Laboratory staff who move samples of up to 1250 µl with hand pipettes need a clean throwaway tip for each sample, so that nothing carries over. They must see the liquid, judge a half-millilitre by eye, and fit and drop the tip without touching it. The product is a clear, disposable pipette tip, supplied to refill standard trays.

We need 50 million a year at a factory cost of €0.02 or less each. The maker is a clean-room plastics moulder. Its moulds can be fed only along their parting line, and no labour is available for work on single tips. A version with a filter plug 4 mm long is planned and should use the same tooling.

| Need | Target or limit |
|---|---|
| Capacity | 1250 µl, with at least 10 mm of air below the pipette's cone |
| Level mark | 500 µl, within 5% |
| Filling with water | 1250 µl in 3 s at 2.5 kPa of suction |
| Reach | 50 mm into a vessel with an 8 mm mouth |
| Standard pipette cone | 6.8 mm across its end, widening 0.07 mm per mm; seats 9 mm deep with 0.04 mm of press on the diameter |
| Other cones | Also seals on cones widening 0.05 to 0.09 mm per mm |
| Ejector sleeve | Waits 0.5 to 2 mm above the tip; travels 4 mm |
| Hand force | At most 45 N on, 35 N off |
| Tray | Holes 7.9 ± 0.1 mm at 9 mm pitch; from the plate's top face, 35 mm of room above and 70 mm below |
| Hard push in the tray | 50 N without damage |
| Plastic used | At most 1.0 g |
| Exposure | Steam at 121 °C; water, ethanol, dilute bleach |

# The design

**What the pipette and the tray fix**

The cone and the tray hole pull against each other. The cone needs a bore of about 7.4 mm at the rim, and the tray hole is 7.9 mm. A collar that passed through the hole would have only (7.9 - 7.4) / 2 = 0.25 mm of wall there. So the collar stays above the plate, and only a narrower barrel hangs below it.

The main load is a hard mounting push of 50 N. It enters where the cone grips the bore and leaves through whatever rests on the tray. Liquid loads are small: a column of about 70 mm of water needs only 0.7 kPa of suction.

**Hanging from a shoulder**

A flange at the rim would be the simplest support, but everything under it would have to pass the hole, and a 90 mm tip would hang deeper than the 70 mm allowed. Letting a tapered body wedge in the hole needs no step, but mounting would jam it there.

I use a square shoulder 30 mm below the rim. It leaves 60 mm below the plate. At 15 mm from the rim, the same length would hang 75 mm down.

The shoulder is 8.3 mm across, which overlaps the hole by 0.2 mm a side. With tip and hole each 0.1 mm off the wrong way, 0.1 mm remains. An 8.0 mm shoulder would then have no ledge at all. The barrel starts at 7.1 mm. The step has a 0.1 mm fillet at its root, while its outer corner stays square to bear on the tray.

The rim is 8.7 mm, which leaves 0.3 mm between centred neighbours. From rim to shoulder the outside narrows by 0.2 mm a side in 30 mm, or 0.38° of draft.

**Sealing on cones that differ**

A smooth tapered bore seals well only when its taper matches the cone. On a cone of another taper it bears near one end and can rock. A soft liner would adapt, but it is a second piece and an assembly step, which the cost aim rules out.

Five rounded rings moulded into the bore do the job instead, 3.6 to 8.4 mm from the rim. Each closes its own line of contact. The middle crest is 6.97 mm across, where the seated cone is 7.01 mm, so it takes the full 0.04 mm of press. The hoop strain is 0.04 / 6.97 = 0.6%. The cone slides in freely for 8.4 mm and wedges over the last 0.04 / 0.07 = 0.57 mm.

The end rings stand 0.01 mm lower than the middle one. On a cone of taper 0.05 or 0.09, three rings then touch once the end ring has 0.028 mm of press. With equal heights it would need 0.048 mm.

Friction holds the tip, because the cone's slope of 0.035 a side is far below a friction coefficient of about 0.2. A short lead-in opens the mouth to 7.8 mm.

**Room for the liquid and for a filter**

Below the seat the bore stops following the cone and keeps only about 0.5° of draft. If the seat's taper ran on to 29 mm, the wall there would reach 1.33 mm instead of 0.81 mm, cool more slowly and take up liquid space. The bore then narrows from 6.7 to 6.1 mm in the last millimetre before the shoulder.

The barrel's wall is about 0.5 mm. An 0.8 mm wall, thickened inwards, would take nearly 200 µl from the barrel. The liquid would rise by more than 5 mm and leave about 7 mm of air, and the mass would pass 1.0 g.

A low ring 15.5 mm from the rim gives the planned filter a seat. Between it and the standard cone's end there is 6.2 mm for the 4 mm plug.

**A point that fills fast but does not drip**

If the barrel's slope continued to the end, the orifice would be about 3 mm wide. Surface tension would then resist only 4 × 0.072 / 0.003 = 96 Pa of disturbance. So the last 15 mm is a steeper nose, ending in an orifice of 0.8 mm, where the same sum gives 360 Pa.

A smaller hole fills too slowly. At a mean driving pressure of about 2.06 kPa, water moves at 2.03 m/s at best. Through 0.8 mm, 1250 µl takes 1.2 s without losses; through 0.5 mm it takes 3.1 s. The wall thins to 0.25 mm at the point, which keeps the end face small for the last drop.

**A level mark without ink**

Printing needs another operation and puts ink near the sample. A groove or raised band would catch in a cavity drawn along the axis. The mark is therefore an outside step of 0.08 mm, facing the point, 48 mm from the rim. It draws freely and leaves the wetted bore smooth. The bore below it holds 502 µl.

**A plastic that stretches and stands steam**

Polystyrene is clear and cheap, but softens at about 100 °C. Polycarbonate stands 121 °C, but at roughly 2300 MPa against 1300 MPa it would raise the estimated mounting force from 28 to about 50 N, above the limit. Natural medical polypropylene withstands the steam and the listed liquids. It is less clear, but thin walls keep the level visible.

It also lets the rings come off the core. The middle ring must stretch from 6.97 to 7.24 mm, or 3.9%, within the 5% I allow for this material.

**Moulding 50 million**

The tip is injection moulded in one piece. The mould parts at the rim, so no seam runs down the outside. The outside only narrows toward the point, which lets it leave a one-piece cavity. One polished core forms the bore, and its thin end needs support in a bushing at the point, or the melt can push it aside. Vents go there too, because the point fills last.

Feeding is allowed only on the parting line, so two opposite gates at the rim load the core evenly. The price is two weld lines along the sealing collar.

**From mould to tray**

There are no bought parts and nothing to assemble. The tip is moulded, stripped from the core, taken by a robot, inspected by camera, dropped point down into its tray, wrapped and sterilised.

**Check against the brief**

- **Capacity:** met. 1250 µl stands 21.6 mm below the rim, 12.6 mm below the standard cone. A cone seated 2 mm deeper still leaves 10.6 mm.
- **Level mark:** met, 502 µl.
- **Filling:** to be tested; 1.2 s before losses.
- **Reach:** met, nearly 60 mm at no more than 7.1 mm across.
- **Standard cone:** met at nominal sizes, with 0.04 mm of press at 9 mm depth. A bore 0.1 mm too wide would seat the cone 0.1 / 0.07 = 1.4 mm deeper, and a sleeve that waits at 0.5 mm would stop it first. This cone therefore allows ring crests 0.5 × 0.07 = 0.035 mm oversize on the diameter. I limit them to 0.02 mm for the sake of the 0.05 cone, which asks more of the mould and of shrinkage control. The first shots must show that they keep to it.
- **Other cones:** to be tested. A 0.05 cone seats up to about 1.1 mm deeper and may bring the rim against a sleeve that waits less than that above it. Stopped 9.5 mm deep, it would have only 0.013 mm of press on the last ring if that ring sat 7.4 mm from the rim, and a slightly wide bore would lose it. All five rings therefore sit 1 mm nearer the cone's end, where cones differ least, which gives the last ring 0.013 + 1 × (0.07 - 0.05) = 0.033 mm. Crests at the limit of 0.02 mm oversize keep 0.013 mm of it, and whether that seals is to be tested.
- **Ejector:** met at nominal sizes on the standard cone, since 2 + 0.57 mm is inside the 4 mm stroke. A bore 0.1 mm too narrow seats the cone 1.4 mm higher, short of the last ring, and uses up the reserve. A 0.09 cone seats about 0.7 mm higher and uses over half of it, so both cases need a test. The crests also need an undersize limit in the mould's drawings: 0.6 × 0.07 = 0.042 mm on the diameter is the most that still lets the standard cone reach the last ring.
- **Hand force:** to be tested. With an estimated ring force of 121 N, mounting takes 121 × (0.2 + 0.035) = 28 N and ejecting 121 × (0.2 - 0.035) = 20 N. At a friction of 0.3 they become 41 and 32 N.
- **Tray fit:** met for room, with 30 mm above the plate and 60 mm below, and for pitch while the tips hang centred. The barrel has 0.3 to 0.4 mm of side play each way, so neighbouring rims can touch and an off-centre shoulder bears on one side.
- **Hard push:** met by calculation when centred. At nominal sizes, 50 N on 5.1 mm² is 10 MPa. With tip and hole both 0.1 mm off, the ledge of 0.1 mm has 2.5 mm² and carries 20 MPa, below a yield of about 30 MPa. An 8.2 mm shoulder would have only 1.26 mm² there, carry 40 MPa and dent at its edge. More overlap would cost draft, because the pitch limits the rim. An off-centre push isn't shown: 0.3 mm of side play exceeds even the nominal ledge of 0.2 mm, so one side can hang clear. The stress on the rest must be worked out before release, and the push needs a test. If the edge would dent, the barrel must be wider just below the shoulder, to centre the tip.
- **Plastic used:** met, about 0.9 g.
- **Exposure:** met for the liquids by the choice of polypropylene. It melts at about 160 °C, above the steam's 121 °C, but shape after steam is to be tested, at the ring crests above all.
- **Filter version:** the length fits; the plug's hold on its low ring is to be tested.
- **Cost:** not costed, so neither €0.02 a tip nor 50 million a year is shown. One piece, integral seals, an unprinted mark and thin walls serve it. The number of cavities, the cycle time and the packing have still to be worked out.

The weld lines at the collar are the other weak spot, so the first shots need a leak test.

design.py (build123d, millimetres) builds the pieces and their assembly, and ends with product, the parts list, where each made piece names the folder of its shop programs. Its other words: bodies: what moves as one, the first standing still; order: each copy with the way it comes from, and how far; stands: false if it is held, hung or bolted down; yearly: how many are made in a year; spec: the ratings, loads, sizes and flows of such a product.

FILE: design.py
from build123d import *


# Outside; places are measured from the rim
LENGTH = 90
RIM_D = 8.7
TRAY_HOLE_D, LEDGE = 7.9, 0.2  # tip hole 1000, and the shoulder's overlap on each side of it
SHOULDER_AT, SHOULDER_D = 30, TRAY_HOLE_D + 2 * LEDGE
SHOULDER_R = 0.1  # at the root only: the outer corner stays square to bear on the tray
BARREL_D = 7.1
LEVEL_AT, LEVEL_WIDTH = 48, 0.1  # level ring; this bore holds 500 µl below it
LEVEL_STEP = 0.08  # the ring is a step that faces the point, so the cavity draws off it freely
NOSE_AT, NOSE_D = 75, 4.8
POINT_D = 1.3

# Tip cone 1000: its end face, its taper, and how deep it seats and with what press on the diameter
CONE_D, SEAT_TAPER, SEATED, PRESS = 6.8, 0.07, 9, 0.04

# Bore
WALL = 0.5  # barrel wall
ORIFICE_D = 0.8
SEAT_D = CONE_D + SEAT_TAPER * SEATED - PRESS  # tip 1000 (7.4): the line of the ring crests at the rim
MOUTH_D, LEAD_IN = 7.8, 1.2
NECK_AT, NECK_D = 29, 6.7  # past the cone's end the bore has only its draft, for an even wall; here it follows the shoulder in

# Rings in the bore
SEAL_COUNT, SEAL_AT, SEAL_PITCH, SEAL_WIDTH = 5, 3.6, 1.2, 0.9  # near the cone's end, where cones differ least
SEAL_HEIGHT = 0.15  # of the middle ring, which takes the full press
SEAL_CROWN = 0.01  # the end rings are this much lower, so cones of taper 0.05 to 0.09 bear on three rings or more
STOP_AT, STOP_WIDTH = 15.5, 0.6  # upper ring; a filter version would seat its plug here
STOP_HEIGHT = 0.08

# Corners of the half section, as (radius, place)
SEAT_TOP = (SEAT_D / 2 + SEAL_HEIGHT, 0)
SEAT_START = (SEAT_TOP[0] - SEAT_TAPER / 2 * LEAD_IN, LEAD_IN)
SEAT_END = (SEAT_TOP[0] - SEAT_TAPER / 2 * SEATED, SEATED)
NECK = (NECK_D / 2, NECK_AT)
LEVEL_R = (BARREL_D + (NOSE_D - BARREL_D) * (LEVEL_AT - SHOULDER_AT) / (NOSE_AT - SHOULDER_AT)) / 2
OUTSIDE = [(RIM_D / 2, 0), (SHOULDER_D / 2, SHOULDER_AT), (BARREL_D / 2, SHOULDER_AT),
           (LEVEL_R + LEVEL_STEP, LEVEL_AT - LEVEL_WIDTH), (LEVEL_R, LEVEL_AT), (NOSE_D / 2, NOSE_AT), (POINT_D / 2, LENGTH)]
BORE = [(MOUTH_D / 2, 0), SEAT_START, SEAT_END, NECK, (BARREL_D / 2 - WALL, SHOULDER_AT),
        (NOSE_D / 2 - WALL, NOSE_AT), (ORIFICE_D / 2, LENGTH)]


def bead(start, end, at, width, height):
    """Section of a rounded ring in the bore, on the cone from start to end."""
    slope = (end[0] - start[0]) / (end[1] - start[1])
    foot, crest, toe = [(start[0] + slope * (z - start[1]) - rise, z)
                        for z, rise in ((at - width / 2, 0), (at, height), (at + width / 2, 0))]
    with BuildSketch() as section:
        with BuildLine():
            ThreePointArc(foot, crest, toe)
            Line(toe, foot)
        make_face()
    return section.sketch


def make_tip():
    with BuildPart() as tip:
        # Upper body, shoulder, barrel with its level ring, and nose
        with BuildSketch(Plane.XZ) as wall:
            Polygon(*OUTSIDE, *reversed(BORE), align=None)
            step = wall.vertices().filter_by_position(Axis.Y, SHOULDER_AT, SHOULDER_AT)
            fillet(step.sort_by(Axis.X)[1], SHOULDER_R)
        revolve(axis=Axis.Z)
        # Sealing rings, their crests on a shallow arc, and the upper ring
        with BuildSketch(Plane.XZ):
            for n in range(SEAL_COUNT):
                height = SEAL_HEIGHT - SEAL_CROWN * (2 * n / (SEAL_COUNT - 1) - 1) ** 2
                add(bead(SEAT_START, SEAT_END, SEAL_AT + n * SEAL_PITCH, SEAL_WIDTH, height))
            add(bead(SEAT_END, NECK, STOP_AT, STOP_WIDTH, STOP_HEIGHT))
        revolve(axis=Axis.Z)
    return tip.part


AXIS_Z = RIM_D / 2
FULL_AT = 21.6  # where 1250 µl stands
WEDGE = PRESS / SEAT_TAPER  # the cone's travel from meeting the middle ring to its seat
EJECTOR_GAP, EJECTOR_TRAVEL = 1, 4  # tip cone 1000: the sleeve's idle way to the rim, and its stroke
GRIP, FRICTION = 121, 0.2  # N with which the five rings together press on the seated cone
PUSH_ON, PUSH_OFF = (round(GRIP * (FRICTION + way * SEAT_TAPER / 2)) for way in (1, -1))
ON_RIM = [0, 0, AXIS_Z + (RIM_D + MOUTH_D) / 4]

if __name__ == "__main__":
    tip = make_tip()
    assembly = Compound(children=[
        Location((0, 0, AXIS_Z), (0, 90, 0)) * tip,  # Tip-1
    ])

product = {
    "name": "Pipette tip 1250 µl",
    "yearly": 50_000_000,
    "pieces": {"Tip": {"folder": "tip", "material": "PP medical", "finish": "clear"}},
    "bodies": {"tip": ["Tip-1"]},
    "order": [{"put": ["Tip-1"]}],
    "stands": False,  # it hangs in a tray or on the pipette
    "spec": {
        "size": [LENGTH, RIM_D, RIM_D],
        "grams": 0.9,
        "mates": [["Tip-1", "tip 1000"]],  # the seat takes tip cone 1000, and the shoulder rests on tip hole 1000
        "wetted": ["Tip-1"],
        "meets": ["water", "ethanol", "bleach", "autoclave"],
        "range_c": [4, 121],
        "loads": [{"on": "Tip-1", "newtons": 50, "way": [1, 0, 0], "at": ON_RIM}],
        "flows": [  # drawn in by suction and driven out again along the same way
            {"of": "water", "bar": 0.025, "in": [LENGTH - 0.5, 0, AXIS_Z], "out": [FULL_AT, 0, AXIS_Z], "bore": ORIFICE_D},
            {"of": "air", "bar": 0.025, "in": [FULL_AT, 0, AXIS_Z], "out": [LEAD_IN, 0, AXIS_Z]},
        ],
        "acts": [
            {"act": "tip on", "mate": "tip cone 1000", "grip": "Tip-1", "at": ON_RIM, "from": 0, "to": SEATED,
             "by": ["sealing rings wedging on the cone"],
             "curve": [[0, 0], [SEATED - WEDGE, 0], [SEATED - WEDGE / 3, PUSH_ON / 2], [SEATED, PUSH_ON]], "source": "worked"},
            {"act": "lift", "mate": "tip hole 1000", "grip": "Tip-1", "at": ON_RIM, "from": 0, "to": LENGTH - SHOULDER_AT,
             "by": ["its weight"], "curve": [[0, 0.01], [LENGTH - SHOULDER_AT, 0.01]], "source": "worked"},
            {"act": "tip eject", "mate": "tip cone 1000", "grip": "Tip-1", "at": ON_RIM, "from": 0, "to": EJECTOR_TRAVEL,
             "by": ["friction of the sealing rings"],
             "curve": [[0, 0], [EJECTOR_GAP, 0], [EJECTOR_GAP + 0.05, PUSH_OFF], [EJECTOR_GAP + WEDGE, 0], [EJECTOR_TRAVEL, 0]],
             "source": "worked"},
        ],
    },
}
